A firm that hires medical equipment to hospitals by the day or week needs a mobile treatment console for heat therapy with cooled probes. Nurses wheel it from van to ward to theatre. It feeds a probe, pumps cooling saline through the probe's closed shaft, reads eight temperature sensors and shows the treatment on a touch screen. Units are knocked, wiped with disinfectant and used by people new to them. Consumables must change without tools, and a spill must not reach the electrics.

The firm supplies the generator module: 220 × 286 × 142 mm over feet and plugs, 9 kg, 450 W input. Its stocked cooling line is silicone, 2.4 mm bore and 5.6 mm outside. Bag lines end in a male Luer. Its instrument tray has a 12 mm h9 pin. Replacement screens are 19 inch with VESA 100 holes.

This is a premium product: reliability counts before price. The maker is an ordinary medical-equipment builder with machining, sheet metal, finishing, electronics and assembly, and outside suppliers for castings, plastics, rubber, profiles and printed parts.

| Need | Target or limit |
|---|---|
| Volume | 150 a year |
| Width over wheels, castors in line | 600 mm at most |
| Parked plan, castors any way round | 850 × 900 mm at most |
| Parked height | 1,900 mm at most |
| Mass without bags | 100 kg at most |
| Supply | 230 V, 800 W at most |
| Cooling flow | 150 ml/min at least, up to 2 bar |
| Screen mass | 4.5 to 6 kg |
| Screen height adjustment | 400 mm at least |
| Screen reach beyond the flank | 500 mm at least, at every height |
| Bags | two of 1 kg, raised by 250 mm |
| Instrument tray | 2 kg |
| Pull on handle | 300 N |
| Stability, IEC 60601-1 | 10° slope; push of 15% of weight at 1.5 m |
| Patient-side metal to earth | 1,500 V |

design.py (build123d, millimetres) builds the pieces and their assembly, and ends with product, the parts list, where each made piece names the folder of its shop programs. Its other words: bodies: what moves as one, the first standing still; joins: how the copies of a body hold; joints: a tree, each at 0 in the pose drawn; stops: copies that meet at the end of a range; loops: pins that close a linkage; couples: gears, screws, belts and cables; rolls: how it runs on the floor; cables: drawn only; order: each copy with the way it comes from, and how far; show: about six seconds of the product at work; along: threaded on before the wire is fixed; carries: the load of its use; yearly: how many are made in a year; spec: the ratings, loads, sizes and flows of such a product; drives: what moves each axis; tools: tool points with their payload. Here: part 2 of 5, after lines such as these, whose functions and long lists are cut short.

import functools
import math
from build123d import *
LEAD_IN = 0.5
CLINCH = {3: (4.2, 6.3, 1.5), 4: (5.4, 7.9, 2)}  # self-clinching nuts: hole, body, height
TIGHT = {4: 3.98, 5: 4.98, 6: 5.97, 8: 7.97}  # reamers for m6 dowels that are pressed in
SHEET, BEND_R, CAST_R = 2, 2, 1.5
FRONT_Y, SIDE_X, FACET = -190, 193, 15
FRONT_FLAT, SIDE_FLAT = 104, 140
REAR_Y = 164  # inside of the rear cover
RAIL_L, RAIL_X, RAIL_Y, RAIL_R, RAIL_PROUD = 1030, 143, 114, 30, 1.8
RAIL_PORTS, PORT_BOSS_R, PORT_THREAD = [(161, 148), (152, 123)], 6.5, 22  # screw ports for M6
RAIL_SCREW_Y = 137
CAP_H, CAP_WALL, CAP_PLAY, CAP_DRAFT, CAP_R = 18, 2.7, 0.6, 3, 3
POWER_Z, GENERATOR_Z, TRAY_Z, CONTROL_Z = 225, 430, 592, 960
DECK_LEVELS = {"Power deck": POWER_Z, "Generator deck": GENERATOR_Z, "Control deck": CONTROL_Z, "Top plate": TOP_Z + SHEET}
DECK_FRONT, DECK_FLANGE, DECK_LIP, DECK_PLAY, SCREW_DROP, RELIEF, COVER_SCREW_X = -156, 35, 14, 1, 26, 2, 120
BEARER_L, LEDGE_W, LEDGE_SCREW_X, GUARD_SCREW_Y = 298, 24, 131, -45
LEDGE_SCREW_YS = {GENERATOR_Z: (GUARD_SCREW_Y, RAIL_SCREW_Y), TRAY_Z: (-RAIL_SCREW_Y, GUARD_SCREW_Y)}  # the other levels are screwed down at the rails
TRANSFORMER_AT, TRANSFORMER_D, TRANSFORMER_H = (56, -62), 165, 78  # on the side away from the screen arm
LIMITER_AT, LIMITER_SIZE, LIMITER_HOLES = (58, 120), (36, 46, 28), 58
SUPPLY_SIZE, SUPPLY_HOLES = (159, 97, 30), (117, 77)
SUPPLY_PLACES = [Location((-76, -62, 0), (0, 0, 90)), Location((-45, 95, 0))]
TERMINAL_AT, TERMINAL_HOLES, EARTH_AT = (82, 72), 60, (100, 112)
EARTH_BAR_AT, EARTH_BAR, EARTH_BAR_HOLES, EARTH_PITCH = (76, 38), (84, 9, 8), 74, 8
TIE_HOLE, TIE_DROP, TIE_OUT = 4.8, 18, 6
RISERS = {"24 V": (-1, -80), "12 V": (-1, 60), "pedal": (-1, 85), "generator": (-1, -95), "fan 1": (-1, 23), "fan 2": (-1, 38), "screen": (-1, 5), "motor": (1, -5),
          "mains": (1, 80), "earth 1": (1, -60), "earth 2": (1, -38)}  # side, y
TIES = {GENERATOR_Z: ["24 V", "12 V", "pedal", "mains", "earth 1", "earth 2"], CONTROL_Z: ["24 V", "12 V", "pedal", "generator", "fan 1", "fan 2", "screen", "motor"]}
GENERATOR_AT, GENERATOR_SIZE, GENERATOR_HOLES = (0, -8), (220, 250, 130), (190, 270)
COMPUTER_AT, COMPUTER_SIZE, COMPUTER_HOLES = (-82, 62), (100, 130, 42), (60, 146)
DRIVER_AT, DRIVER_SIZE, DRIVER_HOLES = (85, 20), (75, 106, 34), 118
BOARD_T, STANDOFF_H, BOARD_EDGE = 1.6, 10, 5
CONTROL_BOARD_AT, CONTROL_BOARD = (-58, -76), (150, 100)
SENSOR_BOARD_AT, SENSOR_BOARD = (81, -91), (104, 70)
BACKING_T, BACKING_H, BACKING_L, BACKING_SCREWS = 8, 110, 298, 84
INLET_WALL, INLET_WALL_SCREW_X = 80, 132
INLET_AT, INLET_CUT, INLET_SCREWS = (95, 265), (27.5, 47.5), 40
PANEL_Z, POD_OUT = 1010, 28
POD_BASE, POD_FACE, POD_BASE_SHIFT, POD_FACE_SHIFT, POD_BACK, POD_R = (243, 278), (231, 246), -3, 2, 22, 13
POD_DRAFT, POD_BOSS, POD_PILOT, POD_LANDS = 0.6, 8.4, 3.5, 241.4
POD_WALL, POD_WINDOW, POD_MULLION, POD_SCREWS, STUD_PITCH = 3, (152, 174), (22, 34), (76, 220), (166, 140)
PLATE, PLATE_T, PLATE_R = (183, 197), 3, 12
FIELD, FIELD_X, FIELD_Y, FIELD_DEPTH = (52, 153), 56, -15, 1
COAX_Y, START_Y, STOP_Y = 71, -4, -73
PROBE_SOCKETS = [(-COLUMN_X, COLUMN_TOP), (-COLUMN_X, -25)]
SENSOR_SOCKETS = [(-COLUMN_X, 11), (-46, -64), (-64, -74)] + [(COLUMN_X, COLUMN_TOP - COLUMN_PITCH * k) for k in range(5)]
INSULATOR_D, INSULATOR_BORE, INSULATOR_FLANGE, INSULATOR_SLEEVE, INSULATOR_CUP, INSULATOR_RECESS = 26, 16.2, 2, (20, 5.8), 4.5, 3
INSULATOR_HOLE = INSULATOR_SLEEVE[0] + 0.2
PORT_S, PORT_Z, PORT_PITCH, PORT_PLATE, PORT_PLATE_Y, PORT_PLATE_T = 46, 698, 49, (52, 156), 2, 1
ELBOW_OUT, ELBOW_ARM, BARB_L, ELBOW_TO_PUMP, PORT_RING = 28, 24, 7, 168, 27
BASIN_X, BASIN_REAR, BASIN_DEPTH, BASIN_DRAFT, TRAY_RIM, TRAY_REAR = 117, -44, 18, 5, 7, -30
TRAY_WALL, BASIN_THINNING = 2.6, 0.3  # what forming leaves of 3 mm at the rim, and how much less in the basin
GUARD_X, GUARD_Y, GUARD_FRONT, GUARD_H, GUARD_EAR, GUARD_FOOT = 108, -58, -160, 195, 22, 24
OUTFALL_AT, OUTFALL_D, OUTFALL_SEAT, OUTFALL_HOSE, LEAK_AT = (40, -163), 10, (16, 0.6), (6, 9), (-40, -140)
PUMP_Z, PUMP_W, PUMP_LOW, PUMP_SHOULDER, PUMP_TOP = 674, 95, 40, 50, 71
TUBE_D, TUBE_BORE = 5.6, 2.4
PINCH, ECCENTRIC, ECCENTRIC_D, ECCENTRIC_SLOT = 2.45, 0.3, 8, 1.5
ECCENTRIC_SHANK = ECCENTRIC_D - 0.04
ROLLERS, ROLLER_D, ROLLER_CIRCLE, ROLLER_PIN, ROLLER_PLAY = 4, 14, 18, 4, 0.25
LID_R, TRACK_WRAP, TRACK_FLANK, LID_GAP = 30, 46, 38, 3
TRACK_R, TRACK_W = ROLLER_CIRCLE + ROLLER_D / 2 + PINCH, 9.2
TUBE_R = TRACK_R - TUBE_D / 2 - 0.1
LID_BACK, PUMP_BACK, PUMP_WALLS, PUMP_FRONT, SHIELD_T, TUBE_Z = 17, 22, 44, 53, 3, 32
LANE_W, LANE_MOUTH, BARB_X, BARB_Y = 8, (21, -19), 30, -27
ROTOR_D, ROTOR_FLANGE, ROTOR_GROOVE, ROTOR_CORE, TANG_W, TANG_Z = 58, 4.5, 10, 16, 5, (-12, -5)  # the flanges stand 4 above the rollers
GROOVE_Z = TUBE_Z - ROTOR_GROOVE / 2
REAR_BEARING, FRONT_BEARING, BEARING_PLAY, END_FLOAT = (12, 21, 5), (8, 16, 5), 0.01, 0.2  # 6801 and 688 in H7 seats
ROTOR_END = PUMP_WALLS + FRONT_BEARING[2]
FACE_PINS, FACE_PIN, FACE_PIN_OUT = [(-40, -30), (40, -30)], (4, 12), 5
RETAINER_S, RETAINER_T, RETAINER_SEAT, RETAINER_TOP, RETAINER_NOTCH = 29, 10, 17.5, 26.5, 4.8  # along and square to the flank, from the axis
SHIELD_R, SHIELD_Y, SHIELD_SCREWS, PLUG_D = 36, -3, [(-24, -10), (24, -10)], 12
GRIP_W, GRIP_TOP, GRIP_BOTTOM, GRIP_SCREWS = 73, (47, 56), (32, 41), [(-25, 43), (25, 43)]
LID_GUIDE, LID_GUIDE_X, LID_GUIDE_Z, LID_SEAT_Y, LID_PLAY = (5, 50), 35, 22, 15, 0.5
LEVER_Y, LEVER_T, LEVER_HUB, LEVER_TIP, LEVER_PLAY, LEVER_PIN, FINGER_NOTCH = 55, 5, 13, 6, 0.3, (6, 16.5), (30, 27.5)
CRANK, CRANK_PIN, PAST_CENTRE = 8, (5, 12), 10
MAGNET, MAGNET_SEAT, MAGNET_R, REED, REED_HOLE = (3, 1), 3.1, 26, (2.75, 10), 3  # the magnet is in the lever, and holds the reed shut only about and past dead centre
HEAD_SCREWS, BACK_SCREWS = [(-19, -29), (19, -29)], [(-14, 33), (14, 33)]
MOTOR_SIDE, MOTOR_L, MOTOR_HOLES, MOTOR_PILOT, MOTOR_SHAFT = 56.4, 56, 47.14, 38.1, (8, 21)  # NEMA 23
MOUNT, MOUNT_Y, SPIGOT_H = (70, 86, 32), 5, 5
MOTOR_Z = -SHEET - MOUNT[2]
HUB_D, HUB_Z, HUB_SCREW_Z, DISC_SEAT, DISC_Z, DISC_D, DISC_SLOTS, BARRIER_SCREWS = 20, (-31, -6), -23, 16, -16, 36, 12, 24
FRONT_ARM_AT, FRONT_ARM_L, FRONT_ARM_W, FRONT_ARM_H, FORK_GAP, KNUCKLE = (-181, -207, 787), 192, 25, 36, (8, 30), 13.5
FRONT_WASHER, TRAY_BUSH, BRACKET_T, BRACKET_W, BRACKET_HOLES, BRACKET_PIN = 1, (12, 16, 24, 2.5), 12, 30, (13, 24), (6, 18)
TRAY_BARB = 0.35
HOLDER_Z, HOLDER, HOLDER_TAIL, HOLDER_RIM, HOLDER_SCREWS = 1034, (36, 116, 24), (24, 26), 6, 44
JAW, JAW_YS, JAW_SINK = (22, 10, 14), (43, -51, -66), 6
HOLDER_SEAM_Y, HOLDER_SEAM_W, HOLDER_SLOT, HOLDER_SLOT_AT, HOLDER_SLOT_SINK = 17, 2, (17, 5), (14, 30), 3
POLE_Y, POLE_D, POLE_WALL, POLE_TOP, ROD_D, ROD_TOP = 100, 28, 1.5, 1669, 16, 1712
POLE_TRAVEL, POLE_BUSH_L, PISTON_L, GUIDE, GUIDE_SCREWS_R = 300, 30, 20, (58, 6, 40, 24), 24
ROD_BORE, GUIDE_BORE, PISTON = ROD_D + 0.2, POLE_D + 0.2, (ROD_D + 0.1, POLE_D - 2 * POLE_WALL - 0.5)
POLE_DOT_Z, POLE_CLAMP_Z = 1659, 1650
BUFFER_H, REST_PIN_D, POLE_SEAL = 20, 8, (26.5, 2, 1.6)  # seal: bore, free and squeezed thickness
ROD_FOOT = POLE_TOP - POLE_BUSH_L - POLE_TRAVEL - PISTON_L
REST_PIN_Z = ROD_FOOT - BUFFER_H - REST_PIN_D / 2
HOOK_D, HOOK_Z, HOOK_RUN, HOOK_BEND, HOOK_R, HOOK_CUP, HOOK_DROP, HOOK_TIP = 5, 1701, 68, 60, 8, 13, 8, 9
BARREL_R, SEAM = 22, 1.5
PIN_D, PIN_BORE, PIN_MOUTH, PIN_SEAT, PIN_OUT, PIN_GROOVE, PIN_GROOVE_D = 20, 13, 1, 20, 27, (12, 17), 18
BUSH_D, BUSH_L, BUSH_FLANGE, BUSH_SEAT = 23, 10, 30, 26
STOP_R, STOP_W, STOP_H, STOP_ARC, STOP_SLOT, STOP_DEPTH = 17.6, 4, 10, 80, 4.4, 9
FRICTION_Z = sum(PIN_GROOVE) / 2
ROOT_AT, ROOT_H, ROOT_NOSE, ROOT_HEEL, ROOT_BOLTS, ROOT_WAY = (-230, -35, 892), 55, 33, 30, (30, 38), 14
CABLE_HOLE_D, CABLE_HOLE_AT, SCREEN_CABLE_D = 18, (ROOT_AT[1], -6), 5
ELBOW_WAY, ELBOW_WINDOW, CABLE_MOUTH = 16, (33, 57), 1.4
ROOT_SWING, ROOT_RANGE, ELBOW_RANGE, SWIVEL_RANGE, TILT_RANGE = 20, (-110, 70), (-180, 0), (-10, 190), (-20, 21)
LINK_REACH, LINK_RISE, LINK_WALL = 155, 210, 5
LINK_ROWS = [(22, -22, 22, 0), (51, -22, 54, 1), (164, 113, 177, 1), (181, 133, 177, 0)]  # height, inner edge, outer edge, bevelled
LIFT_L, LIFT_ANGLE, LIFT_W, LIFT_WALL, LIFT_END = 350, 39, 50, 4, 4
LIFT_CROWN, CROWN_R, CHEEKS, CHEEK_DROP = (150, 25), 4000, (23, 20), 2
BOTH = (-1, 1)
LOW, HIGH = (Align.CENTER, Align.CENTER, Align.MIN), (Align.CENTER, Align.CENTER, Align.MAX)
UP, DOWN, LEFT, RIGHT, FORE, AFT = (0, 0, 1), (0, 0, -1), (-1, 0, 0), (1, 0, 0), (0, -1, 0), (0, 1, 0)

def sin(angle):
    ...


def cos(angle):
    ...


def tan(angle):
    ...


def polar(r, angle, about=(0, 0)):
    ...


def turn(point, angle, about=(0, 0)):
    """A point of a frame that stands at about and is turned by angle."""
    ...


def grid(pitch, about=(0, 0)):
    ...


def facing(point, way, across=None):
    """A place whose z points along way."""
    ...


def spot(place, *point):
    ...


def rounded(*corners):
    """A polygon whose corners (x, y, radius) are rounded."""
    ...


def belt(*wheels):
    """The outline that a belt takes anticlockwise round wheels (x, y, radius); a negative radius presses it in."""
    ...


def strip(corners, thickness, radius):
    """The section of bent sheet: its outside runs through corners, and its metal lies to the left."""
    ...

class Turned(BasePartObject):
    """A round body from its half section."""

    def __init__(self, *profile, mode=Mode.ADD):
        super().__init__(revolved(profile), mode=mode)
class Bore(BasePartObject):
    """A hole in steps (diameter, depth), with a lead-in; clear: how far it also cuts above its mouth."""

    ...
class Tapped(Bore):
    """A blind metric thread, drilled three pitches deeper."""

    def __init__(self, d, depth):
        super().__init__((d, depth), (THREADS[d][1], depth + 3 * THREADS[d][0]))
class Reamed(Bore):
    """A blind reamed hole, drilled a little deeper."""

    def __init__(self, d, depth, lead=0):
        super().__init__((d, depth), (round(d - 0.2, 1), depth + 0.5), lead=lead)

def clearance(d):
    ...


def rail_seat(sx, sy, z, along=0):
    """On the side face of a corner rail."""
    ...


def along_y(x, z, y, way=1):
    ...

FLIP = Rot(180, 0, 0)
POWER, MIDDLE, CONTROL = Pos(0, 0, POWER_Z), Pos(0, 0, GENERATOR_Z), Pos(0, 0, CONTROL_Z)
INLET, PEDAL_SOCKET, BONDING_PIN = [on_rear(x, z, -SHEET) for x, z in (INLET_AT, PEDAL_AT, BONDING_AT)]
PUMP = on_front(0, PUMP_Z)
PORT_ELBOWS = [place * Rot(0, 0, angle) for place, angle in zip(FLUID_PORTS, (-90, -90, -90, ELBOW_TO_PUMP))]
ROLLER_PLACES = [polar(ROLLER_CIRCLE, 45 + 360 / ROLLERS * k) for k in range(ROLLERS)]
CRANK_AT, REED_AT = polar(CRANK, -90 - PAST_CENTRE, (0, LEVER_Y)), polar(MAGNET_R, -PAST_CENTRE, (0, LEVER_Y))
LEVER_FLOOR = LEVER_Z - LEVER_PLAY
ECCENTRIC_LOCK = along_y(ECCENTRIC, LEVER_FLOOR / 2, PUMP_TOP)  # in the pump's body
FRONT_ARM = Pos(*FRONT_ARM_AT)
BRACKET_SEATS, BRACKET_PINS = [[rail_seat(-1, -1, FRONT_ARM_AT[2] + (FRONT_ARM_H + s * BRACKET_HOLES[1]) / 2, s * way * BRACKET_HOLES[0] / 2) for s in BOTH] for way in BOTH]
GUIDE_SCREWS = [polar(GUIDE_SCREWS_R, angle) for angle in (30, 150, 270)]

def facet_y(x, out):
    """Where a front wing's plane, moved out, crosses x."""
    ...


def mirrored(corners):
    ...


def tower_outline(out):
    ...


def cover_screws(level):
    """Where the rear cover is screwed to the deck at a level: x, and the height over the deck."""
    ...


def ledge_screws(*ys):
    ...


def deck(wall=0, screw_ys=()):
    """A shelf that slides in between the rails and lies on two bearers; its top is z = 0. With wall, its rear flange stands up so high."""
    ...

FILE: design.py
def deck_nuts():
    """For each deck, the mouths of the holes behind which an M4 clinch nut sits."""
    on_top = {"Power deck": terminal_screws() + earth_bar_screws() + limiter_screws(), "Generator deck": [], "Control deck": grid(COMPUTER_HOLES, COMPUTER_AT) + driver_screws() + guide_screws(), "Top plate": guide_screws()}
    return {name: [along_y(x, z, REAR_Y) for x, z in cover_screws(DECK_LEVELS[name])] + [Pos(x, y) for x, y in points] for name, points in on_top.items()}


def tie_places(level):
    return [facing((side * RAIL_X, y, -TIE_DROP), (side, 0, 0), AFT) for side, y in map(RISERS.get, TIES[level])]


def drilled_deck(*holes, wall=0, screw_ys=()):
    with BuildPart() as tray:
        add(deck(wall, screw_ys))
        for d, places in holes:
            with Locations(*places):
                Bore((d, SHEET))
    return tray.part


def supply_screws():
    return [place * Pos(x, y) for place in SUPPLY_PLACES for x, y in grid(SUPPLY_HOLES)]


def terminal_screws():
    return [(TERMINAL_AT[0] + s * TERMINAL_HOLES / 2, TERMINAL_AT[1]) for s in BOTH]


def earth_bar_screws():
    return [(EARTH_BAR_AT[0] + s * EARTH_BAR_HOLES / 2, EARTH_BAR_AT[1]) for s in BOTH]


def limiter_screws():
    return [(LIMITER_AT[0], LIMITER_AT[1] + s * LIMITER_HOLES / 2) for s in BOTH]


def driver_screws():
    return [(DRIVER_AT[0], DRIVER_AT[1] + s * DRIVER_HOLES / 2) for s in BOTH]


def board_holes(size, about=(0, 0)):
    return grid((size[0] - 2 * BOARD_EDGE, size[1] - 2 * BOARD_EDGE), about)


def standoffs():
    return board_holes(CONTROL_BOARD, CONTROL_BOARD_AT) + board_holes(SENSOR_BOARD, SENSOR_BOARD_AT)


def guide_screws():
    return [(x, y + POLE_Y) for x, y in GUIDE_SCREWS]


def make_power_deck():
    inlet, pedal, pin = [POWER.inverse() * place for place in (INLET, PEDAL_SOCKET, BONDING_PIN)]
    with BuildPart() as shelf:
        add(drilled_deck((clearance(8), [TRANSFORMER_AT]), (clearance(3), supply_screws() + [inlet * Pos(s * INLET_SCREWS / 2, 0) for s in BOTH]), (CLINCH[4][0], deck_nuts()["Power deck"]),
                         (4, [EARTH_AT]), (18.2, [pedal]), (clearance(6), [pin]), wall=INLET_WALL))
        with BuildSketch(Plane(inlet)):  # IEC 60320 C14 inlet
            RectangleRounded(*INLET_CUT, 1.5)
        extrude(amount=-SHEET, mode=Mode.SUBTRACT)
    return shelf.part


def make_generator_deck():
    return drilled_deck((clearance(5), grid(GENERATOR_HOLES, GENERATOR_AT)), (CLINCH[4][0], deck_nuts()["Generator deck"]), screw_ys=LEDGE_SCREW_YS[GENERATOR_Z])


def make_control_deck():
    return drilled_deck((CLINCH[4][0], deck_nuts()["Control deck"]), (CLINCH[3][0], standoffs()))


def tray_outline(half, rear, gap, r):
    """Its front follows the cover's facets, gap behind them."""
    right = [(FRONT_FLAT / 2, facet_y(FRONT_FLAT / 2, -SHEET - gap), 30), (half, facet_y(half, -SHEET - gap), r), (half, rear, r)]
    return rounded(*right, *mirrored(right))


def tray_skin(wall, level, over=10):
    """The drip tray's basin, set in by wall, under a slab at level. The rim lies on z = 0."""
    with BuildPart() as skin:
        with BuildSketch(Plane.XY.offset(wall)):
            add(tray_outline(BASIN_X - wall, BASIN_REAR - wall, DECK_PLAY + TRAY_RIM + wall, 14 - wall))
        extrude(amount=-BASIN_DEPTH, taper=BASIN_DRAFT)
        fillet(skin.edges().group_by(Axis.Z)[0], 6 - wall)
        with Locations((0, (FRONT_Y + TRAY_REAR) / 2, level)):
            Box(2 * RAIL_X + 40, TRAY_REAR - FRONT_Y + 40, over, align=LOW)
        fillet(skin.faces().filter_by(Plane.XY).sort_by(lambda f: abs(f.center().Z - level))[0].inner_wires()[0].edges(), 1.5 + wall)
    return skin.part


def make_drip_tray():
    """It lies under the hoses and their joints, and drains to the floor.."""
    with BuildPart() as tray:
        add(tray_skin(BASIN_THINNING, 0))
        add(tray_skin(TRAY_WALL, TRAY_WALL), mode=Mode.SUBTRACT)
        with BuildSketch():
            add(tray_outline(RAIL_X - DECK_PLAY, TRAY_REAR, DECK_PLAY, 4))
            for d, places in ((clearance(4), ledge_screws(-RAIL_SCREW_Y, GUARD_SCREW_Y)), (OUTFALL_D + 0.2, [OUTFALL_AT])):
                with Locations(*places):
                    Circle(d / 2, mode=Mode.SUBTRACT)
        extrude(amount=2 * BASIN_DEPTH, both=True, mode=Mode.INTERSECT)
        with Locations(Pos(*OUTFALL_AT, -BASIN_DEPTH) * FLIP):  # a flat seat for the outfall's nut
            Bore(OUTFALL_SEAT)
    return tray.part


def make_splash_guard():
    """The wall between the hoses and the generator."""
    inside, wing, edge = SHEET + BEND_R, GUARD_EAR + 2 * RELIEF, RAIL_X - DECK_PLAY
    with BuildPart() as guard:
        with BuildSketch(Plane.XY.offset(wing)):
            add(strip([(GUARD_X, GUARD_FRONT), (GUARD_X, GUARD_Y), (-GUARD_X, GUARD_Y), (-GUARD_X, GUARD_FRONT)], SHEET, BEND_R))
        extrude(amount=GUARD_H - wing, dir=UP)
        with BuildSketch(Plane.XZ.offset(-GUARD_Y)):
            with Locations((0, wing)):
                Rectangle(2 * (GUARD_X - inside - RELIEF), wing - GUARD_EAR, align=(Align.CENTER, Align.MAX))
            with Locations((0, inside + RELIEF)):
                Rectangle(2 * edge, GUARD_EAR - inside - RELIEF, align=(Align.CENTER, Align.MIN))
        extrude(amount=SHEET)
        for side in BOTH:
            with BuildSketch(Plane.YZ.offset(side * edge)):
                add(strip([(GUARD_Y - SHEET, GUARD_EAR), (GUARD_Y - SHEET, 0), (GUARD_Y + GUARD_FOOT, 0)], SHEET, BEND_R))
            extrude(amount=-side * (LEDGE_W - DECK_PLAY))
        with Locations(*[(x, y, SHEET) for x, y in ledge_screws(GUARD_SCREW_Y)]):
            Bore((clearance(4), SHEET))
    return guard.part


def top_screws():
    return grid((2 * RAIL_PORTS[0][0], 2 * RAIL_PORTS[0][1]))


def make_top_plate():
    inside = SHEET + BEND_R + RELIEF
    with BuildPart() as plate:
        with BuildSketch():
            add(tower_outline(-0.5))
            with Locations((0, REAR_Y - inside)):
                Rectangle(2 * (RAIL_X - RELIEF), 20, align=(Align.CENTER, Align.MIN), mode=Mode.SUBTRACT)
        extrude(amount=-SHEET)
        with BuildSketch(Plane.YZ):
            add(strip([(REAR_Y, -DECK_FLANGE), (REAR_Y, 0), (REAR_Y - 2 * inside, 0)], SHEET, BEND_R))
        extrude(amount=RAIL_X - inside, both=True)
        for d, places in ((clearance(6), top_screws()), (POLE_D + 1, [(0, POLE_Y)]), (CLINCH[4][0], deck_nuts()["Top plate"])):
            with Locations(*places):
                Bore((d, SHEET))
    return plate.part


def cap_body(wall=0, deeper=0):
    """The room in the top cap, or with wall its outside; the top plate lies under z = 0."""
    drop = CAP_H - CAP_WALL + deeper
    with BuildPart() as body:
        with BuildSketch(Plane.XY.offset(-drop)):
            add(tower_outline(CAP_PLAY + CAP_R + wall / cos(CAP_DRAFT) + drop * tan(CAP_DRAFT)))
        extrude(amount=drop + wall, taper=CAP_DRAFT)
        fillet(body.edges().group_by(Axis.Z)[-1], CAP_R + wall)
    return body.part


def make_top_cap():
    with BuildPart() as cap:
        add(cap_body(CAP_WALL))
        add(cap_body(deeper=1), mode=Mode.SUBTRACT)
        for d, places in ((clearance(6), top_screws()), (POLE_D + 2, [(0, POLE_Y)]), (clearance(4), guide_screws())):
            with Locations(*[(x, y, CAP_WALL) for x, y in places]):
                Bore((d, CAP_WALL))
    return cap.part


def make_backing_plate():
    """It ties the arm's root to both left rails."""
    with BuildPart() as plate:
        with BuildSketch():
            RectangleRounded(BACKING_L, BACKING_H, 6)
            for d, places in ((6, grid((2 * RAIL_SCREW_Y, BACKING_SCREWS))), (clearance(6), grid(ROOT_BOLTS, (ROOT_AT[1], 0))), (CABLE_HOLE_D, [CABLE_HOLE_AT])):
                with Locations(*places):
                    Circle(d / 2, mode=Mode.SUBTRACT)
        extrude(amount=BACKING_T)
    return plate.part


def board(size):
    with BuildPart() as piece:
        with BuildSketch():
            RectangleRounded(*size, 3)
            with Locations(*board_holes(size)):
                Circle(1.6, mode=Mode.SUBTRACT)
        extrude(amount=BOARD_T)
    return piece.part


def make_control_board():
    return board(CONTROL_BOARD)


def make_sensor_board():
    return board(SENSOR_BOARD)


# ---------------------------------------------------------------- connector panel and port plates

def pod_body(inset=0):
    with BuildPart() as body:
        with BuildSketch(Plane.XY.offset(-POD_OUT - POD_BACK)):
            with Locations((0, POD_BASE_SHIFT)):
                RectangleRounded(POD_BASE[0] - 2 * inset, POD_BASE[1] - 2 * inset, POD_R + 2 - inset)
        with BuildSketch(Plane.XY.offset(-inset)):
            with Locations((0, POD_FACE_SHIFT)):
                RectangleRounded(POD_FACE[0] - 2 * inset, POD_FACE[1] - 2 * inset, POD_R - inset)
        loft()
        fillet(body.edges().group_by(Axis.Z)[-1], 5 - inset)
    return body.part


def pod_seat():
    """The cover's facets, which the surround's rim follows."""
    edge = polar(POD_BASE[0] / 2, -FACET, (FRONT_FLAT / 2, -POD_OUT))
    half = [(FRONT_FLAT / 2, -POD_OUT), edge, (edge[0], edge[1] - POD_BACK)]
    with BuildPart() as seat:
        with BuildSketch(Plane.XZ):
            add(rounded(*half, *mirrored(half)))
        extrude(amount=POD_BASE[1], both=True)
    return seat.part


def make_panel_surround():
    seat = (PLATE[0] + 0.8, PLATE[1] + 0.8)
    with BuildPart() as pod:
        add(pod_body())
        add(pod_body(POD_WALL), mode=Mode.SUBTRACT)
        with BuildSketch(Plane.XY.offset(-1)):  # ledge behind the plate
            RectangleRounded(seat[0] + 2 * POD_WALL, seat[1] + 2 * POD_WALL, PLATE_R + POD_WALL)
        extrude(amount=1 - PLATE_T - POD_WALL, taper=POD_DRAFT)
        with Locations(*[(x, y, -POD_OUT) for x, y in grid(POD_SCREWS)]):  # bosses
            Cone(POD_BOSS / 2, POD_BOSS / 2 + POD_OUT * tan(POD_DRAFT), POD_OUT - 1, align=LOW)
        with BuildSketch():
            RectangleRounded(*seat, PLATE_R + 0.4)
        extrude(amount=-PLATE_T, mode=Mode.SUBTRACT)
        with BuildSketch():
            RectangleRounded(*POD_WINDOW, 10)
        extrude(amount=-PLATE_T - POD_WALL, mode=Mode.SUBTRACT)
        with Locations(*[(x, y, -PLATE_T) for x, y in grid(STUD_PITCH)]):
            Bore((5.2, 1.2), (3.6, POD_WALL))
        add(pod_seat(), mode=Mode.SUBTRACT)
        Box(POD_LANDS, 2 * POD_BASE[1], 4 * POD_OUT, mode=Mode.INTERSECT)  # lands on the side edges, for the gate
        with Locations(*[Pos(x, y, -POD_OUT) * FLIP for x, y in grid(POD_SCREWS)]):
            Cone(POD_PILOT / 2 - (POD_OUT - POD_WALL) * tan(POD_DRAFT), POD_PILOT / 2, POD_OUT - POD_WALL, align=HIGH, mode=Mode.SUBTRACT)
    return pod.part


def panel_holes():
    return [(INSULATOR_HOLE, [(0, COAX_Y)]), (16.2, [(0, STOP_Y)]), (22.2, [(0, START_Y)]), (14.2, PROBE_SOCKETS), (12.2, SENSOR_SOCKETS)]


def make_connector_plate():
    with BuildPart() as plate:
        with BuildSketch():
            RectangleRounded(*PLATE, PLATE_R)
        extrude(amount=-PLATE_T)
        with BuildSketch():
            with Locations(*[(s * FIELD_X, FIELD_Y) for s in BOTH]):
                RectangleRounded(*FIELD, 8)
        extrude(amount=-FIELD_DEPTH, taper=45, mode=Mode.SUBTRACT)
        for d, places in panel_holes():
            with Locations(*places):
                Bore((d, PLATE_T))
    return plate.part


def port_plate(middle):
    with BuildPart() as plate:
        with BuildSketch():
            with Locations((0, PORT_PLATE_Y)):
                RectangleRounded(*PORT_PLATE, 6)
            with GridLocations(0, 2 * PORT_PITCH, 1, 2):
                Circle(INSULATOR_HOLE / 2, mode=Mode.SUBTRACT)
            if middle:
                Circle(8.1, mode=Mode.SUBTRACT)
        extrude(amount=-PORT_PLATE_T)
    return plate.part


def make_left_port_plate():
    return port_plate(True)


def make_right_port_plate():
    return port_plate(False)


def insulating_bush_profile():
    """Corners (r, z) from the sleeve's end to the flange's face; the panel lies under z = 0."""
    r, length = INSULATOR_SLEEVE[0] / 2, INSULATOR_SLEEVE[1]
    return [(r - 0.3, -length), (r, 0.3 - length), (r, 0), (INSULATOR_D / 2, 0), (INSULATOR_D / 2, INSULATOR_FLANGE)]


def make_insulating_bush():
    with BuildPart() as bush:
        Turned((INSULATOR_BORE / 2, -INSULATOR_SLEEVE[1]), *insulating_bush_profile(), (INSULATOR_BORE / 2, INSULATOR_FLANGE))
    return bush.part


def make_insulating_cup():
    """It lies under the nut and reaches over the bush's sleeve.."""
    with BuildPart() as cup:
        Cylinder(INSULATOR_D / 2, INSULATOR_CUP, align=HIGH)
        Bore((INSULATOR_HOLE, INSULATOR_RECESS), (INSULATOR_BORE, INSULATOR_CUP))
    return cup.part


# ---------------------------------------------------------------- roller pump

def pump_outline():
    with BuildSketch() as outline:
        with BuildLine():
            sides = Polyline((-PUMP_W / 2, PUMP_SHOULDER), (-PUMP_W / 2, -PUMP_LOW), (PUMP_W / 2, -PUMP_LOW), (PUMP_W / 2, PUMP_SHOULDER))
            ThreePointArc(sides @ 1, (0, PUMP_TOP), sides @ 0)
        make_face()
        fillet(outline.vertices(), 9)
    return outline.sketch


def pump_gable(r):
    """All that lies under an arc about the rotor and its two falling flanks."""
    shoulder = polar(r, 90 - TRACK_WRAP)
    foot = polar(PUMP_W, -TRACK_FLANK, shoulder)
    with BuildSketch() as gable:
        with BuildLine():
            ThreePointArc(shoulder, (0, r), (-shoulder[0], shoulder[1]))
            Polyline((-shoulder[0], shoulder[1]), (-foot[0], foot[1]), (-foot[0], -2 * PUMP_LOW), (foot[0], -2 * PUMP_LOW), foot, shoulder)
        make_face()
    return gable.sketch


def pump_walls():
    """The wall under and beside the rotor. Two lanes lead what a split tube spills to the barbs, before it rises to the shaft."""
    with BuildSketch() as walls:
        add(pump_outline())
        add(pump_gable(RETAINER_SEAT / cos(TRACK_WRAP - TRACK_FLANK)), mode=Mode.INTERSECT)
        Circle(LID_R, mode=Mode.SUBTRACT)
        for s in BOTH:
            SlotArc(Edge.make_line((s * BARB_X, BARB_Y), (s * LANE_MOUTH[0], LANE_MOUTH[1])), LANE_W, mode=Mode.SUBTRACT)
        fillet([v for v in walls.vertices() if abs(math.hypot(v.X, v.Y) - LID_R) < 0.01 and v.Y < LANE_MOUTH[1] / 2], 1)
    return walls.sketch


def lid_guides(y):
    return [facing((s * LID_GUIDE_X, y, LID_GUIDE_Z), AFT) for s in BOTH]


def make_pump_body():
    plate, under = LID_BACK - LID_PLAY, (Align.CENTER, Align.MAX)
    with BuildPart() as body:
        with BuildSketch():  # a notch on each side lets a finger under the lever
            add(pump_outline())
            with Locations(*[(s * (FINGER_NOTCH[0] + PUMP_W / 2), FINGER_NOTCH[1] + PUMP_W / 2) for s in BOTH]):
                RectangleRounded(PUMP_W, PUMP_W, 5.5, mode=Mode.SUBTRACT)
        extrude(amount=plate)
        with BuildSketch(Plane.XY.offset(plate)):  # room for the lever, which stops on the step at both ends
            with Locations((0, LEVER_Y - LEVER_HUB)):
                Rectangle(PUMP_W, PUMP_TOP, align=(Align.CENTER, Align.MIN))
            with Locations((0, LEVER_Y)):
                Circle(LEVER_HUB + 1)
        extrude(amount=LEVER_FLOOR - plate, mode=Mode.SUBTRACT)
        with BuildSketch(Plane.XY.offset(plate)):
            add(pump_outline())
            with Locations((0, LID_SEAT_Y)):
                Rectangle(2 * PUMP_W, PUMP_W, align=under, mode=Mode.INTERSECT)
        extrude(amount=GROOVE_Z - plate)
        with Locations((0, 0, GROOVE_Z)):
            Bore((2 * LID_R, GROOVE_Z - PUMP_BACK))
        with BuildSketch(Plane.XY.offset(GROOVE_Z)):
            add(pump_walls())
        extrude(amount=PUMP_WALLS - GROOVE_Z)
        spigot = MOTOR_PILOT / 2
        Turned((0, 0), (0, -SPIGOT_H), (spigot - LEAD_IN, -SPIGOT_H), (spigot, LEAD_IN - SPIGOT_H), (spigot, 0))
        with Locations((0, 0, PUMP_BACK)):
            Bore((REAR_BEARING[1] + BEARING_PLAY, REAR_BEARING[2]), (REAR_BEARING[1] - 2, PUMP_BACK + SPIGOT_H), lead=LEAD_IN)
        for d, (x, y) in ((REED_HOLE, REED_AT), (ECCENTRIC_D, (ECCENTRIC, LEVER_Y))):
            with Locations((x, y, LEVER_FLOOR)):
                Bore((d, LEVER_FLOOR))
        with Locations(ECCENTRIC_LOCK):
            Bore((4, PUMP_TOP - LEVER_Y), clear=0.1)
        with Locations(*[(x, y, PUMP_WALLS) for x, y in HEAD_SCREWS]):
            Bore((clearance(4), PUMP_WALLS))
        with Locations(*[(x, y, PUMP_WALLS) for x, y in FACE_PINS]):
            Reamed(TIGHT[FACE_PIN[0]], FACE_PIN[1] - FACE_PIN_OUT, LEAD_IN)
        with Locations(*lid_guides(LID_SEAT_Y)):
            Bore((TIGHT[LID_GUIDE[0]], LID_SEAT_Y))
        with Locations(*[Pos(x, y) * FLIP for x, y in BACK_SCREWS]):
            Tapped(4, 12)
        with Locations(*[facing((s * BARB_X, -PUMP_LOW, TUBE_Z), FORE) for s in BOTH]):
            Bore((6, PUMP_LOW + BARB_Y))
    return body.part


def make_pump_face():
    """Two dowels set its bearing seat in line with the body's."""
    with BuildPart() as face:
        with BuildSketch(Plane.XY.offset(PUMP_WALLS)) as plan:
            add(pump_outline())
            add(pump_gable(LID_R - LID_GAP), mode=Mode.INTERSECT)
            fillet([v for v in plan.vertices() if abs(v.X) > PUMP_W / 2 - 1 and v.Y > -15], 4)
        extrude(amount=PUMP_FRONT - PUMP_WALLS)
        with Locations(Pos(0, 0, PUMP_WALLS) * FLIP):
            Bore((FRONT_BEARING[1] + BEARING_PLAY, FRONT_BEARING[2] + END_FLOAT), (FRONT_BEARING[1] - 2, PUMP_FRONT - PUMP_WALLS), lead=LEAD_IN)
        with Locations(*[Pos(x, y, PUMP_WALLS) * FLIP for x, y in FACE_PINS]):
            Reamed(FACE_PIN[0] + 0.02, FACE_PIN_OUT + 1, LEAD_IN)
        with Locations((0, 0, PUMP_FRONT)):
            with Locations(*HEAD_SCREWS):
                Bore((8, 4.5), (clearance(4), PUMP_FRONT - PUMP_WALLS))
            with Locations(*SHIELD_SCREWS):
                Bore((3, PUMP_FRONT - PUMP_WALLS))
    return face.part


def make_pump_shield():
    """It hides the head's screws."""
    with BuildPart() as shield:
        with BuildSketch() as plan:
            with Locations((0, SHIELD_Y)):
                Circle(SHIELD_R)
            add(pump_gable(LID_R - LID_GAP - 0.5), mode=Mode.INTERSECT)
            fillet([v for v in plan.vertices() if abs(v.X) > SHIELD_R - 5 and v.Y > 0], 8)
            Circle(PLUG_D / 2, mode=Mode.SUBTRACT)
            with Locations(*SHIELD_SCREWS):
                Circle(clearance(3) / 2, mode=Mode.SUBTRACT)
        extrude(amount=SHIELD_T)
    return shield.part


def crank_slot():
    with BuildSketch() as slot:
        SlotArc(Edge.make_line((CRANK_AT[0] - LID_PLAY, CRANK_AT[1]), (CRANK + LID_PLAY, CRANK_AT[1])), CRANK_PIN[0] + 0.1)
    return slot.sketch

def make_pump_lid():
    """It slides straight down on two pins, and its track enters between the rotor's flanges."""
    near, far, heel = TUBE_Z - TRACK_W / 2, TUBE_Z + TRACK_W / 2, LID_SEAT_Y + 2 * LID_PLAY
    with BuildPart() as lid:
        with BuildSketch(Plane.XY.offset(near)) as plan:
            add(pump_outline())
            add(pump_gable(TRACK_R), mode=Mode.SUBTRACT)
            fillet(plan.vertices().group_by(Axis.Y)[0], 1.5)
        extrude(amount=TRACK_W)
        with BuildSketch(Plane.XY.offset(far)) as plan:
            add(pump_outline())
            add(pump_gable(LID_R), mode=Mode.SUBTRACT)
            fillet(plan.vertices().group_by(Axis.Y)[0], 1.5)
        extrude(amount=PUMP_FRONT - far)
        with BuildSketch(Plane.XY.offset(LID_BACK)):
            add(pump_outline())
            Circle(LID_R, mode=Mode.SUBTRACT)
            with Locations((0, heel)):
                Rectangle(2 * PUMP_W, PUMP_W, align=(Align.CENTER, Align.MAX), mode=Mode.SUBTRACT)
        extrude(amount=near - LID_BACK)
        with BuildSketch(Plane.XY.offset(LID_BACK)):
            add(crank_slot())
        extrude(amount=CRANK_PIN[1] - LEVER_T + LID_PLAY, mode=Mode.SUBTRACT)
        with Locations(*[place * FLIP for place in lid_guides(heel)]):
            Bore((LID_GUIDE[0] + 0.2, LID_GUIDE[1] + 1 - heel))
        with Locations(*[(x, y, PUMP_FRONT) for x, y in GRIP_SCREWS]):
            Tapped(3, 8)
    return lid.part


def lever_blank():
    with BuildPart() as lever:
        with BuildSketch():
            add(belt((0, 0, LEVER_HUB), ((LEVER_HUB - LEVER_TIP) / sin(PAST_CENTRE), 0, LEVER_TIP)))
            Circle(LEVER_PIN[0] / 2 + 0.025, mode=Mode.SUBTRACT)
            with Locations((0, -CRANK)):
                Circle(TIGHT[CRANK_PIN[0]] / 2, mode=Mode.SUBTRACT)
        extrude(amount=LEVER_T)
    return lever.part


def make_lid_lever():
    """Half a turn lifts the lid. Its crank goes past dead centre at both ends, so that the tube's push holds it shut.."""
    with BuildPart() as lever:
        add(lever_blank())
        with Locations((MAGNET_R, 0)):
            r = MAGNET_SEAT / 2
            Turned((0, 0), (r, 0), (r, MAGNET[1]), (0, MAGNET[1] + r / tan(59)), mode=Mode.SUBTRACT)
    return lever.part


def make_lever_pin():
    """The lever turns on its journal. A driver in the slot sets the lid's height, and a set screw on the shank keeps it.."""
    r, length = LEVER_PIN[0] / 2, LEVER_PIN[1]
    with BuildPart() as pin:
        Cylinder(ECCENTRIC_SHANK / 2, LEVER_FLOOR, align=LOW)
        with Locations((-ECCENTRIC, 0)):
            Turned((0, LEVER_FLOOR), (r, LEVER_FLOOR), (r, length - 0.3), (r - 0.3, length), (0, length))
        Box(2 * ECCENTRIC_D, ECCENTRIC_SLOT, ECCENTRIC_SLOT, align=LOW, mode=Mode.SUBTRACT)
    return pin.part


def make_tube_retainer():
    """The tube is wedged into its notch, where the lid keeps it."""
    rear, front, half, low = GROOVE_Z - TUBE_Z, PUMP_WALLS - TUBE_Z, RETAINER_NOTCH / 2, TUBE_R - TUBE_D / 2
    with BuildPart() as retainer:
        with BuildSketch():
            add(rounded((rear, RETAINER_SEAT), (front, RETAINER_SEAT), (front, RETAINER_TOP, 2), (half, RETAINER_TOP, 1), (half, low, half - 0.1), (-half, low, half - 0.1), (-half, RETAINER_TOP, 1), (rear, RETAINER_TOP)))
        extrude(amount=RETAINER_T)
    return retainer.part


def make_lid_grip():
    with BuildPart() as grip:
        with BuildSketch() as plan:
            with BuildLine():
                top = ThreePointArc((GRIP_W / 2, GRIP_TOP[0]), (0, GRIP_TOP[1]), (-GRIP_W / 2, GRIP_TOP[0]))
                bottom = ThreePointArc((-GRIP_W / 2 + 12, GRIP_BOTTOM[0]), (0, GRIP_BOTTOM[1]), (GRIP_W / 2 - 12, GRIP_BOTTOM[0]))
                Polyline(top @ 1, (-GRIP_W / 2, GRIP_BOTTOM[0]), bottom @ 0)
                Polyline(bottom @ 1, (GRIP_W / 2, GRIP_BOTTOM[0]), top @ 0)
            make_face()
            fillet(plan.vertices(), 3)
            with Locations(*GRIP_SCREWS):
                Circle(clearance(3) / 2, mode=Mode.SUBTRACT)
        extrude(amount=SHIELD_T)
    return grip.part


def rotor_profile():
    """Corners (r, z) from the tang to the front end; the journals are k6."""
    rear, front, rim, core = REAR_BEARING[0] / 2 + 0.003, FRONT_BEARING[0] / 2 + 0.003, ROTOR_D / 2, ROTOR_CORE / 2
    a, b, seat, end = GROOVE_Z, GROOVE_Z + ROTOR_GROOVE, PUMP_WALLS, ROTOR_END
    shaft, c = rear - 0.5, LEAD_IN
    return [(shaft - c, TANG_Z[0]), (shaft, TANG_Z[0] + c), (shaft, PUMP_BACK - REAR_BEARING[2] - 1), (rear, PUMP_BACK - REAR_BEARING[2]), (rear, PUMP_BACK), (rear + 1.2, PUMP_BACK), (rear + 1.2, a - ROTOR_FLANGE),
            (rim, a - ROTOR_FLANGE), (rim, a), (core, a), (core, b), (rim, b), (rim, b + ROTOR_FLANGE), (front + 1.2, b + ROTOR_FLANGE), (front + 1.2, seat), (front, seat), (front, end - c), (front - c, end)]


def make_pump_rotor():
    with BuildPart() as rotor:
        Turned((0, TANG_Z[0]), *rotor_profile(), (0, ROTOR_END))
        with Locations(*[(0, s * (TANG_W + REAR_BEARING[0]) / 2, TANG_Z[0]) for s in BOTH]):
            Box(2 * REAR_BEARING[0], REAR_BEARING[0], TANG_Z[1] - TANG_Z[0], align=LOW, mode=Mode.SUBTRACT)
        with Locations(*[(x, y, ROTOR_END) for x, y in ROLLER_PLACES]):
            Bore((TIGHT[ROLLER_PIN], ROTOR_END))
    return rotor.part


@functools.cache
def sleeve(bore, d, length, edge=0):
    with BuildPart() as piece:
        outside = [(d / 2 - edge, 0), (d / 2, edge), (d / 2, length - edge), (d / 2 - edge, length)] if edge else [(d / 2, 0), (d / 2, length)]
        Turned((bore / 2, 0), *outside, (bore / 2, length))
    return piece.part


def make_pump_roller():
    return sleeve(ROLLER_PIN + 0.1, ROLLER_D, ROTOR_GROOVE - 2 * ROLLER_PLAY, LEAD_IN)


def hub_profile():
    r, seat = HUB_D / 2, DISC_SEAT / 2 - 0.05
    return [(r, HUB_Z[0]), (r, DISC_Z), (seat, DISC_Z), (seat, HUB_Z[1] - LEAD_IN), (seat - LEAD_IN, HUB_Z[1])]


def make_drive_hub():
    with BuildPart() as hub:
        Turned((MOTOR_SHAFT[0] / 2 + 0.01, HUB_Z[0]), *hub_profile(), (MOTOR_SHAFT[0] / 2 + 0.01, HUB_Z[1]))
        with Locations((0, 0, TANG_Z[0] - 0.5)):
            Box(HUB_D, TANG_W + 0.2, HUB_D, align=LOW, mode=Mode.SUBTRACT)
        with Locations(along_y(0, HUB_SCREW_Z, HUB_D / 2)):
            Bore((4, HUB_D / 2))
    return hub.part


def make_speed_disc():
    with BuildPart() as disc:
        with BuildSketch():
            Circle(DISC_D / 2)
            Circle(DISC_SEAT / 2, mode=Mode.SUBTRACT)
            with PolarLocations(DISC_D / 2 - 4, DISC_SLOTS):
                SlotOverall(5, 2, mode=Mode.SUBTRACT)
        extrude(amount=1)
    return disc.part


def make_motor_mount():
    with BuildPart() as mount:
        with BuildSketch(Plane.XY.offset(MOTOR_Z)):
            with Locations((0, MOUNT_Y)):
                RectangleRounded(*MOUNT[:2], 6)
        extrude(amount=MOUNT[2])
        with Locations((0, 0, -SHEET)):
            Bore((MOTOR_PILOT + 0.1, MOUNT[2]), lead=LEAD_IN)
            with Locations(*HEAD_SCREWS):
                Tapped(4, 11)
            with Locations(*BACK_SCREWS):
                Bore((clearance(4), MOUNT[2]))
        with Locations(Pos(0, 0, MOTOR_Z) * FLIP):
            Bore((MOTOR_PILOT + 0.1, 1), lead=LEAD_IN)
            with GridLocations(MOTOR_HOLES, MOTOR_HOLES, 2, 2):
                Tapped(4, 9)
        with Locations(facing((MOUNT[0] / 2, 0, DISC_Z + 0.5), RIGHT, AFT)):  # for the light barrier
            Bore((14, MOUNT[0] / 2))
            with GridLocations(BARRIER_SCREWS, 0, 2, 1):
                Tapped(3, 7)
    return mount.part


def on_flank(side, along, up=TUBE_R):
    """A place on the tube's way down one flank, with its z pointing out of the head."""
    x, y = turn((along, up), -TRACK_FLANK)
    return facing((side * x, y, TUBE_Z), (side * cos(TRACK_FLANK), -sin(TRACK_FLANK), 0), (0, 0, -side))


def make_pump_tube():
    """From its inlet coupling at the left retainer, over the rotor, to the lower right port."""
    elbow, out = PUMP.inverse() * PORT_ELBOWS[3], RETAINER_S + RETAINER_T
    tip, end = spot(elbow, ELBOW_ARM + BARB_L, 0, ELBOW_OUT), spot(elbow, ELBOW_ARM + 0.5, 0, ELBOW_OUT)
    with BuildPart() as tube:
        with BuildLine():
            inlet = Line(on_flank(-1, out).position, on_flank(-1, 0).position)
            arc = ThreePointArc(inlet @ 1, (0, TUBE_R, TUBE_Z), on_flank(1, 0).position)
            outlet = Line(arc @ 1, on_flank(1, out + 2).position)
            Spline(outlet @ 1, tip, tangents=[outlet % 1, end - tip])
            Line(tip, end)
        with BuildSketch(Plane(inlet @ 0, z_dir=inlet % 0)):
            Circle(TUBE_D / 2)
            Circle(TUBE_BORE / 2, mode=Mode.SUBTRACT)
        sweep()
    return tube.part


# ---------------------------------------------------------------- front arm and line holder

def make_front_arm():
    with BuildPart() as arm:
        with BuildSketch():
            with Locations((FRONT_ARM_L / 2, 0)):
                SlotCenterToCenter(FRONT_ARM_L, FRONT_ARM_W)
        extrude(amount=FRONT_ARM_H)
        with BuildSketch():  # hollow from below
            with Locations((FRONT_ARM_L / 2 + 4, 0)):
                SlotOverall(FRONT_ARM_L - 40, FRONT_ARM_W - 8)
        extrude(amount=FRONT_ARM_H - 8, mode=Mode.SUBTRACT)
        with Locations((0, 0, FORK_GAP[0])):
            Box(2 * KNUCKLE, 2 * FRONT_ARM_W, FORK_GAP[1] - FORK_GAP[0], align=LOW, mode=Mode.SUBTRACT)
            Bore((6, FORK_GAP[0]))
        with Locations((0, 0, FRONT_ARM_H)):
            Bore((clearance(6), FRONT_ARM_H - FORK_GAP[1]), lead=3.4)
        with Locations((FRONT_ARM_L, 0, FRONT_ARM_H)):
            Bore((TRAY_BUSH[1], FRONT_ARM_H), lead=LEAD_IN)
    return arm.part


def make_front_bracket():
    """A dowel and a diamond pin carry the arm's moment into the rail. Two flat sides of its knuckle stop the arm, folded and out."""
    here = FRONT_ARM.inverse()
    seat = here * rail_seat(-1, -1, FRONT_ARM_AT[2])
    rear, fore = [[tuple(spot(seat, s * BRACKET_W / 2, 0, out))[:2] for out in (0, BRACKET_T)] for s in BOTH]
    with BuildPart() as bracket:
        with BuildSketch():
            add(rounded((-KNUCKLE, -KNUCKLE, 1), (KNUCKLE, -KNUCKLE, KNUCKLE + 1), (KNUCKLE, KNUCKLE + 4, 10), fore[0], rear[0], (*rear[1], 2), (*fore[1], 12), (-KNUCKLE, KNUCKLE + 4, 10)))
            Circle(3.1, mode=Mode.SUBTRACT)
        extrude(amount=FRONT_ARM_H)
        for z, depth in ((0, FORK_GAP[0] + FRONT_WASHER), (FORK_GAP[1] - FRONT_WASHER, FRONT_ARM_H)):  # only its foot is as high as the arm
            with Locations((0, fore[0][1] - 2, z)):
                Box(2 * FRONT_ARM_W, FRONT_ARM_L, depth, align=(Align.CENTER, Align.MAX, Align.MIN), mode=Mode.SUBTRACT)
        for d, places in ((clearance(6), BRACKET_SEATS), (TIGHT[BRACKET_PIN[0]], BRACKET_PINS)):
            with Locations(*[here * place * Pos(0, 0, BRACKET_T) for place in places]):
                Bore((d, BRACKET_T), clear=0.1)
    return bracket.part


def tray_bush_profile():
    r, flange, under = TRAY_BUSH[1] / 2 + 0.02, TRAY_BUSH[2] / 2, -FRONT_ARM_H - 0.1
    return [(flange, TRAY_BUSH[3]), (flange, 0), (r, 0), (r, under), (r + TRAY_BARB, under), (r + TRAY_BARB, under - 0.5), (r - 0.5, under - 2)]


def make_tray_bush():
    """It takes the 12 mm h9 pin of an instrument tray; a barb under the arm keeps it in."""
    profile, bore = tray_bush_profile(), TRAY_BUSH[0] / 2 + 0.1
    with BuildPart() as bush:
        Turned((bore, TRAY_BUSH[3]), *profile, (bore, profile[-1][1]))
    return bush.part


def make_line_holder():
    """x stands off the rail, y up, z toward the front."""
    w, h, t = HOLDER
    with BuildPart() as holder:
        with BuildSketch():
            add(rounded((0, -h / 2 - HOLDER_TAIL[1]), (HOLDER_TAIL[0], -h / 2 - HOLDER_TAIL[1], 6), (HOLDER_TAIL[0], -h / 2, 3.5), (w, -h / 2, 2), (w, h / 2, 2), (0, h / 2)))
        extrude(amount=t)
        with BuildSketch(Plane.XY.offset(t)):  # the face lies behind the rim
            with Locations((w - HOLDER_RIM, 0)):
                Rectangle(w, 2 * h, align=(Align.MAX, Align.CENTER))
        extrude(amount=-2, mode=Mode.SUBTRACT)
        with BuildSketch(Plane.XY.offset(t)):  # hollow for a finger
            add(rounded((w - HOLDER_RIM, -27, 3.5), (w - HOLDER_RIM, 21, 3.5), (10, 8, 4), (10, -14, 4)))
        extrude(amount=-5, mode=Mode.SUBTRACT)
        with BuildSketch(Plane.XY.offset(t)):  # a seam across the face, and a slot under the upper jaw
            with Locations((w - HOLDER_RIM - 3, HOLDER_SEAM_Y)):
                Rectangle(w, HOLDER_SEAM_W, align=(Align.MAX, Align.CENTER))
            with Locations(HOLDER_SLOT_AT):
                SlotOverall(*HOLDER_SLOT)
        extrude(amount=-HOLDER_SLOT_SINK, mode=Mode.SUBTRACT)
        with BuildSketch(Plane.XY.offset(t)):  # seats of the jaws
            for y in JAW_YS:
                with Locations((jaw_x(y), y)):
                    RectangleRounded(JAW[0] + 6, JAW[1], 2.1) if y > -h / 2 else Rectangle(2 * w, JAW[1])
        extrude(amount=-2 - JAW_SINK, mode=Mode.SUBTRACT)
        with Locations(*[facing((w, s * HOLDER_SCREWS / 2, t / 2), RIGHT) for s in BOTH]):
            Bore((8, w - 8), (clearance(4), w))
    return holder.part


def jaw_x(y):
    return JAW[0] / 2 + (5 if y > -HOLDER[1] / 2 else 1)


def make_line_jaw():
    """A rubber jaw; a lead or line of 4 to 6 mm snaps into its keyhole."""
    w, t, h = JAW
    with BuildPart() as jaw:
        with BuildSketch():
            add(rounded((-w / 2, 0), (w / 2, 0), (w / 2, h, 3), (-w / 2, h, 3)))
            with Locations((0, h - 5)):
                Circle(2.5, mode=Mode.SUBTRACT)
                Rectangle(3, 6, align=(Align.CENTER, Align.MIN), mode=Mode.SUBTRACT)
        extrude(amount=t)
    return jaw.part


# ---------------------------------------------------------------- drip pole

def make_pole_tube():
    with BuildPart() as tube:
        add(sleeve(POLE_D - 2 * POLE_WALL, POLE_D, POLE_TOP - CONTROL_Z))
        with Locations(along_y(0, POLE_DOT_Z - CONTROL_Z, -POLE_D / 2, -1)):
            Bore((4.2, 4))
        with Locations(along_y(0, POLE_CLAMP_Z - CONTROL_Z, POLE_D / 2)):
            Bore((clearance(4), 4))
        with Locations(facing((POLE_D / 2, 0, REST_PIN_Z - CONTROL_Z), RIGHT)):  # for the pin under the buffer
            Bore((REST_PIN_D, POLE_D))
    return tube.part


def pole_bush_profile():
    r = POLE_D / 2 - POLE_WALL - 0.2
    return [(POLE_D / 2 + 0.5, 2), (POLE_D / 2 + 0.5, 0), (r, 0), (r, 1 - POLE_BUSH_L), (r - 1, -POLE_BUSH_L)]


def make_pole_bush():
    bore = ROD_BORE / 2
    with BuildPart() as bush:
        Turned((bore, 2), *pole_bush_profile(), (bore, -POLE_BUSH_L))
        with Locations(along_y(0, POLE_DOT_Z - POLE_TOP, -POLE_D / 2, -1), along_y(0, POLE_CLAMP_Z - POLE_TOP, POLE_D / 2)):
            Bore((4, POLE_D / 2))
    return bush.part


def make_pole_rod():
    with BuildPart() as rod:
        Cylinder(ROD_D / 2, ROD_TOP - ROD_FOOT, align=LOW)
        with Locations(facing((ROD_D / 2, 0, HOOK_Z - ROD_FOOT), RIGHT)):
            Bore((HOOK_D + 0.1, ROD_D))
        with Locations(facing((ROD_D / 2, 0, PISTON_L / 2), RIGHT)):
            Bore((TIGHT[4], ROD_D))
    return rod.part


def make_pole_piston():
    """It guides the rod's foot, and stops it under the bush.."""
    with BuildPart() as piston:
        add(sleeve(*PISTON, PISTON_L, LEAD_IN))
        with Locations(facing((POLE_D / 2, 0, PISTON_L / 2), RIGHT)):
            Bore((4.1, POLE_D))
    return piston.part


def guide_profile():
    flange, flange_t, hub, height = GUIDE
    return [(flange / 2, 0), (flange / 2, flange_t), (hub / 2, flange_t), (hub / 2, height - 1), (hub / 2 - 1, height)]


def make_pole_guide():
    bore = GUIDE_BORE / 2
    with BuildPart() as guide:
        Turned((bore, 0), *guide_profile(), (bore + LEAD_IN, GUIDE[3]), (bore, GUIDE[3] - LEAD_IN))
        with Locations(*[(x, y, GUIDE[1]) for x, y in GUIDE_SCREWS]):
            Bore((clearance(4), GUIDE[1]))
        with Locations(along_y(0, (GUIDE[1] + GUIDE[3]) / 2, GUIDE[2] / 2)):
            Bore((5, GUIDE[2] / 2))
    return guide.part


def make_pole_seal():
    """It hugs the tube and the three screws, so that what drips from the bags stays outside.."""
    with BuildPart() as seal:
        with BuildSketch():
            Circle(GUIDE[0] / 2 + 2)
            Circle(POLE_SEAL[0] / 2, mode=Mode.SUBTRACT)
            with Locations(*GUIDE_SCREWS):
                Circle(1.8, mode=Mode.SUBTRACT)
        extrude(amount=POLE_SEAL[1])
    return seal.part


def make_bag_hook():
    with BuildPart() as hook:
        with BuildLine():
            run = Line((0.5, 0), (HOOK_RUN, 0))
            down = JernArc(run @ 1, run % 1, HOOK_R, -HOOK_BEND)
            drop = PolarLine(down @ 1, HOOK_DROP, -HOOK_BEND)
            cup = JernArc(drop @ 1, drop % 1, HOOK_CUP, 90 + HOOK_BEND)
            PolarLine(cup @ 1, HOOK_TIP, 90)
        with BuildSketch(Plane.YZ.offset(0.5)):
            Circle(HOOK_D / 2)
        sweep()
    return hook.part


# ---------------------------------------------------------------- screen arm

def pin_profile():
    """Corners (r, z) of a swivel pin: pressed in under z = 0, f7 above it."""
    tight, free, groove, c = PIN_D / 2 + 0.02, PIN_D / 2 - 0.015, PIN_GROOVE_D / 2, LEAD_IN
    return [(tight - c, -PIN_SEAT), (tight, c - PIN_SEAT), (tight, -1), (free, 0), (free, PIN_GROOVE[0]), (groove, PIN_GROOVE[0]), (groove, PIN_GROOVE[1]), (free, PIN_GROOVE[1]), (free, PIN_OUT - c), (free - c, PIN_OUT)]


def make_swivel_pin():
    with BuildPart() as pin:
        bore, mouth = PIN_BORE / 2, PIN_BORE / 2 + PIN_MOUTH  # both ends are countersunk for the cable
        Turned((bore, PIN_MOUTH - PIN_SEAT), (mouth, -PIN_SEAT), *pin_profile(), (mouth, PIN_OUT), (bore, PIN_OUT - PIN_MOUTH))
    return pin.part


def stop_rib():
    with BuildSketch() as rib:
        SlotArc(Edge.make_circle(STOP_R, start_angle=-STOP_ARC / 2, end_angle=STOP_ARC / 2), STOP_W)
    return rib.sketch


def stop_groove(rib_angle, travel):
    """The arc in a barrel's underside in which the stop rib runs from one end of the travel to the other."""
    half = STOP_ARC / 2 - math.degrees((STOP_SLOT - STOP_W) / 2 / STOP_R)
    with BuildSketch() as groove:
        SlotArc(Edge.make_circle(STOP_R, start_angle=rib_angle - travel[1] - half, end_angle=rib_angle - travel[0] + half), STOP_SLOT)
    return groove.sketch


def with_pin_seat(casting, place):
    """The lower member of a swivel: a seat for the pin, and the stop rib."""
    with BuildPart() as member:
        add(casting)
        with Locations(place):
            Bore((PIN_D, PIN_SEAT), lead=LEAD_IN)
        extrude(place * stop_rib(), STOP_H, dir=UP)
    return member.part


def with_bush_seat(casting, rib_angle, travel, screw_side):
    """The upper member of a swivel: a seat for both bushes, the stop groove and the friction screw's thread."""
    with BuildPart() as member:
        add(casting)
        with Locations(FLIP):
            Bore((BUSH_D, BUSH_SEAT), lead=LEAD_IN)
        extrude(stop_groove(rib_angle, travel), STOP_DEPTH, dir=UP, mode=Mode.SUBTRACT)
        with Locations(along_y(0, FRICTION_Z - SEAM, screw_side * BARREL_R, screw_side)):
            Bore((5, BARREL_R - 5))
    return member.part


ROOT_FOOT = -RAIL_X - ROOT_AT[0]


def root_cores(stock=0):
    """The cable's way: down the pin's seat, and along the foot into the tower.."""
    with BuildPart() as way:
        with BuildSketch(Plane.XZ):
            add(rounded((-7, -34, 2), (22, -46, 10), (ROOT_FOOT + stock + 30, -46), (ROOT_FOOT + stock + 30, -PIN_SEAT - 2), (-7, -PIN_SEAT - 2, 2)))
        extrude(amount=ROOT_WAY / 2, both=True)
        fillet(way.edges().filter_by(Plane.XZ), CAST_R)
    with BuildPart() as seat:
        Turned((0, 30), (PIN_D / 2 - 1.5, 30), (PIN_D / 2 - 1.5, 1 - PIN_SEAT), (PIN_BORE / 2, 1 - PIN_SEAT), (PIN_BORE / 2, -PIN_SEAT - 2), (0, -PIN_SEAT - 2))
    return way.part, seat.part


def root_casting(stock=0):
    with BuildPart() as root:
        with BuildSketch(Plane.XY.offset(stock)):
            add(rounded((-BARREL_R, -BARREL_R, BARREL_R), (ROOT_FOOT + stock, -BARREL_R), (ROOT_FOOT + stock, BARREL_R), (-BARREL_R, BARREL_R, BARREL_R)))
        extrude(amount=-ROOT_H - stock)
        with BuildSketch(Plane.XZ):  # the underside rises to the nose
            Polygon((-BARREL_R - 1, -ROOT_NOSE), (-BARREL_R - 1, -ROOT_H), (ROOT_HEEL, -ROOT_H), align=None)
        extrude(amount=BARREL_R, both=True, mode=Mode.SUBTRACT)
        if stock:  # the stop rib is milled from this boss
            Cylinder(BARREL_R - 1, STOP_H + stock, align=LOW)
        add(root_cores(stock), mode=Mode.SUBTRACT)
    return root.part


def make_arm_root():
    with BuildPart() as root:
        add(with_pin_seat(root_casting(), Pos()))
        with Locations(*[facing((ROOT_FOOT, y, z), RIGHT) for y, z in grid(ROOT_BOLTS, (0, -ROOT_H / 2))]):
            Tapped(6, 14)
    return root.part


def link_section(height, inner, outer, bevelled, r=BARREL_R):
    """A level cut through the lower link: two half rounds, bevelled along the beam, with flat flanks between them."""
    ends = [(outer - r, 0)] * 4 + [(inner + r, 0)] * 4
    angles = (-80, -32, 32, 80, 100, 148, 212, 260)
    points = [(*polar(r, a, c), height) for a, c in zip(angles, ends)]
    edges = []
    for k in range(8):
        a, b, middle = points[k], points[(k + 1) % 8], (angles[k] + (angles + (280,))[k + 1]) / 2
        edges.append(Edge.make_line(a, b) if bevelled and k % 4 != 1 else Edge.make_three_point_arc(a, (*polar(r, middle, ends[k]), height), b))
    return Wire(edges)


def link_core(prints=0):
    """The cable's way through both barrels and the beam.."""
    low, high, r = PIN_D / 2 - 1, PIN_BORE / 2 + 1.5, BARREL_R - LINK_WALL
    rows = [link_section(BUSH_SEAT + 2, -low, low, 0, low), *[link_section(z, a + LINK_WALL + 2, b - LINK_WALL - 2, 1, r) for z, a, b, _ in LINK_ROWS[1:3]], link_section(LINK_RISE - PIN_SEAT - 3, LINK_REACH - high, LINK_REACH + high, 0, high)]
    with BuildPart() as core:
        add(Solid.make_loft(rows, ruled=True))
        with Locations((0, 0, -prints)):
            Cylinder(low, BUSH_SEAT + 2 + prints, align=LOW)
        with Locations((LINK_REACH, 0, LINK_RISE + STOP_H + prints)):
            Cylinder(high, PIN_SEAT + 3 + STOP_H + prints, align=HIGH)
    return core.part


def link_body():
    with BuildPart() as link:
        add(Solid.make_loft([link_section(*row) for row in LINK_ROWS], ruled=True))
        Cylinder(BARREL_R, LINK_ROWS[0][0], align=LOW)
        with Locations((LINK_REACH, 0, LINK_RISE)):
            Cylinder(BARREL_R, LINK_RISE - LINK_ROWS[-1][0], align=HIGH)
    return link.part


def make_lower_link():
    with BuildPart() as link:
        add(link_body())
        add(link_core(1), mode=Mode.SUBTRACT)
    return with_pin_seat(with_bush_seat(link.part, 180 - ROOT_SWING, ROOT_RANGE, -1), Location((LINK_REACH, 0, LINK_RISE), (0, 0, 180)))


def elbow_cores():
    """The window in the barrel's back through which the cable leaves, and the bush seat's core.."""
    low, high = ELBOW_WINDOW
    with BuildPart() as window:
        with BuildSketch(Plane.XZ.offset(ELBOW_WAY / 2)):
            with Locations((0, (low + high) / 2)):
                RectangleRounded(ELBOW_WAY + 1, high - low, 4)
        extrude(amount=-3 * BARREL_R)
        fillet(window.edges().group_by(Axis.Y)[0], 3)
    with BuildPart() as seat:
        Turned((0, -30), (BUSH_D / 2 - 1.5, -30), (BUSH_D / 2 - 1.5, BUSH_SEAT - 1), (ELBOW_WAY / 2 - 1, BUSH_SEAT + 3), (ELBOW_WAY / 2 - 1, low + 4), (0, low + 4))
        add(window.part, mode=Mode.SUBTRACT)
    return window.part, seat.part


def under_crown(u):
    """How high the inside of the lift link's crown lies over its pivots, u from the elbow's."""
    return LIFT_CROWN[1] - CROWN_R + math.sqrt((CROWN_R - LIFT_WALL) ** 2 - (u - LIFT_CROWN[0]) ** 2)
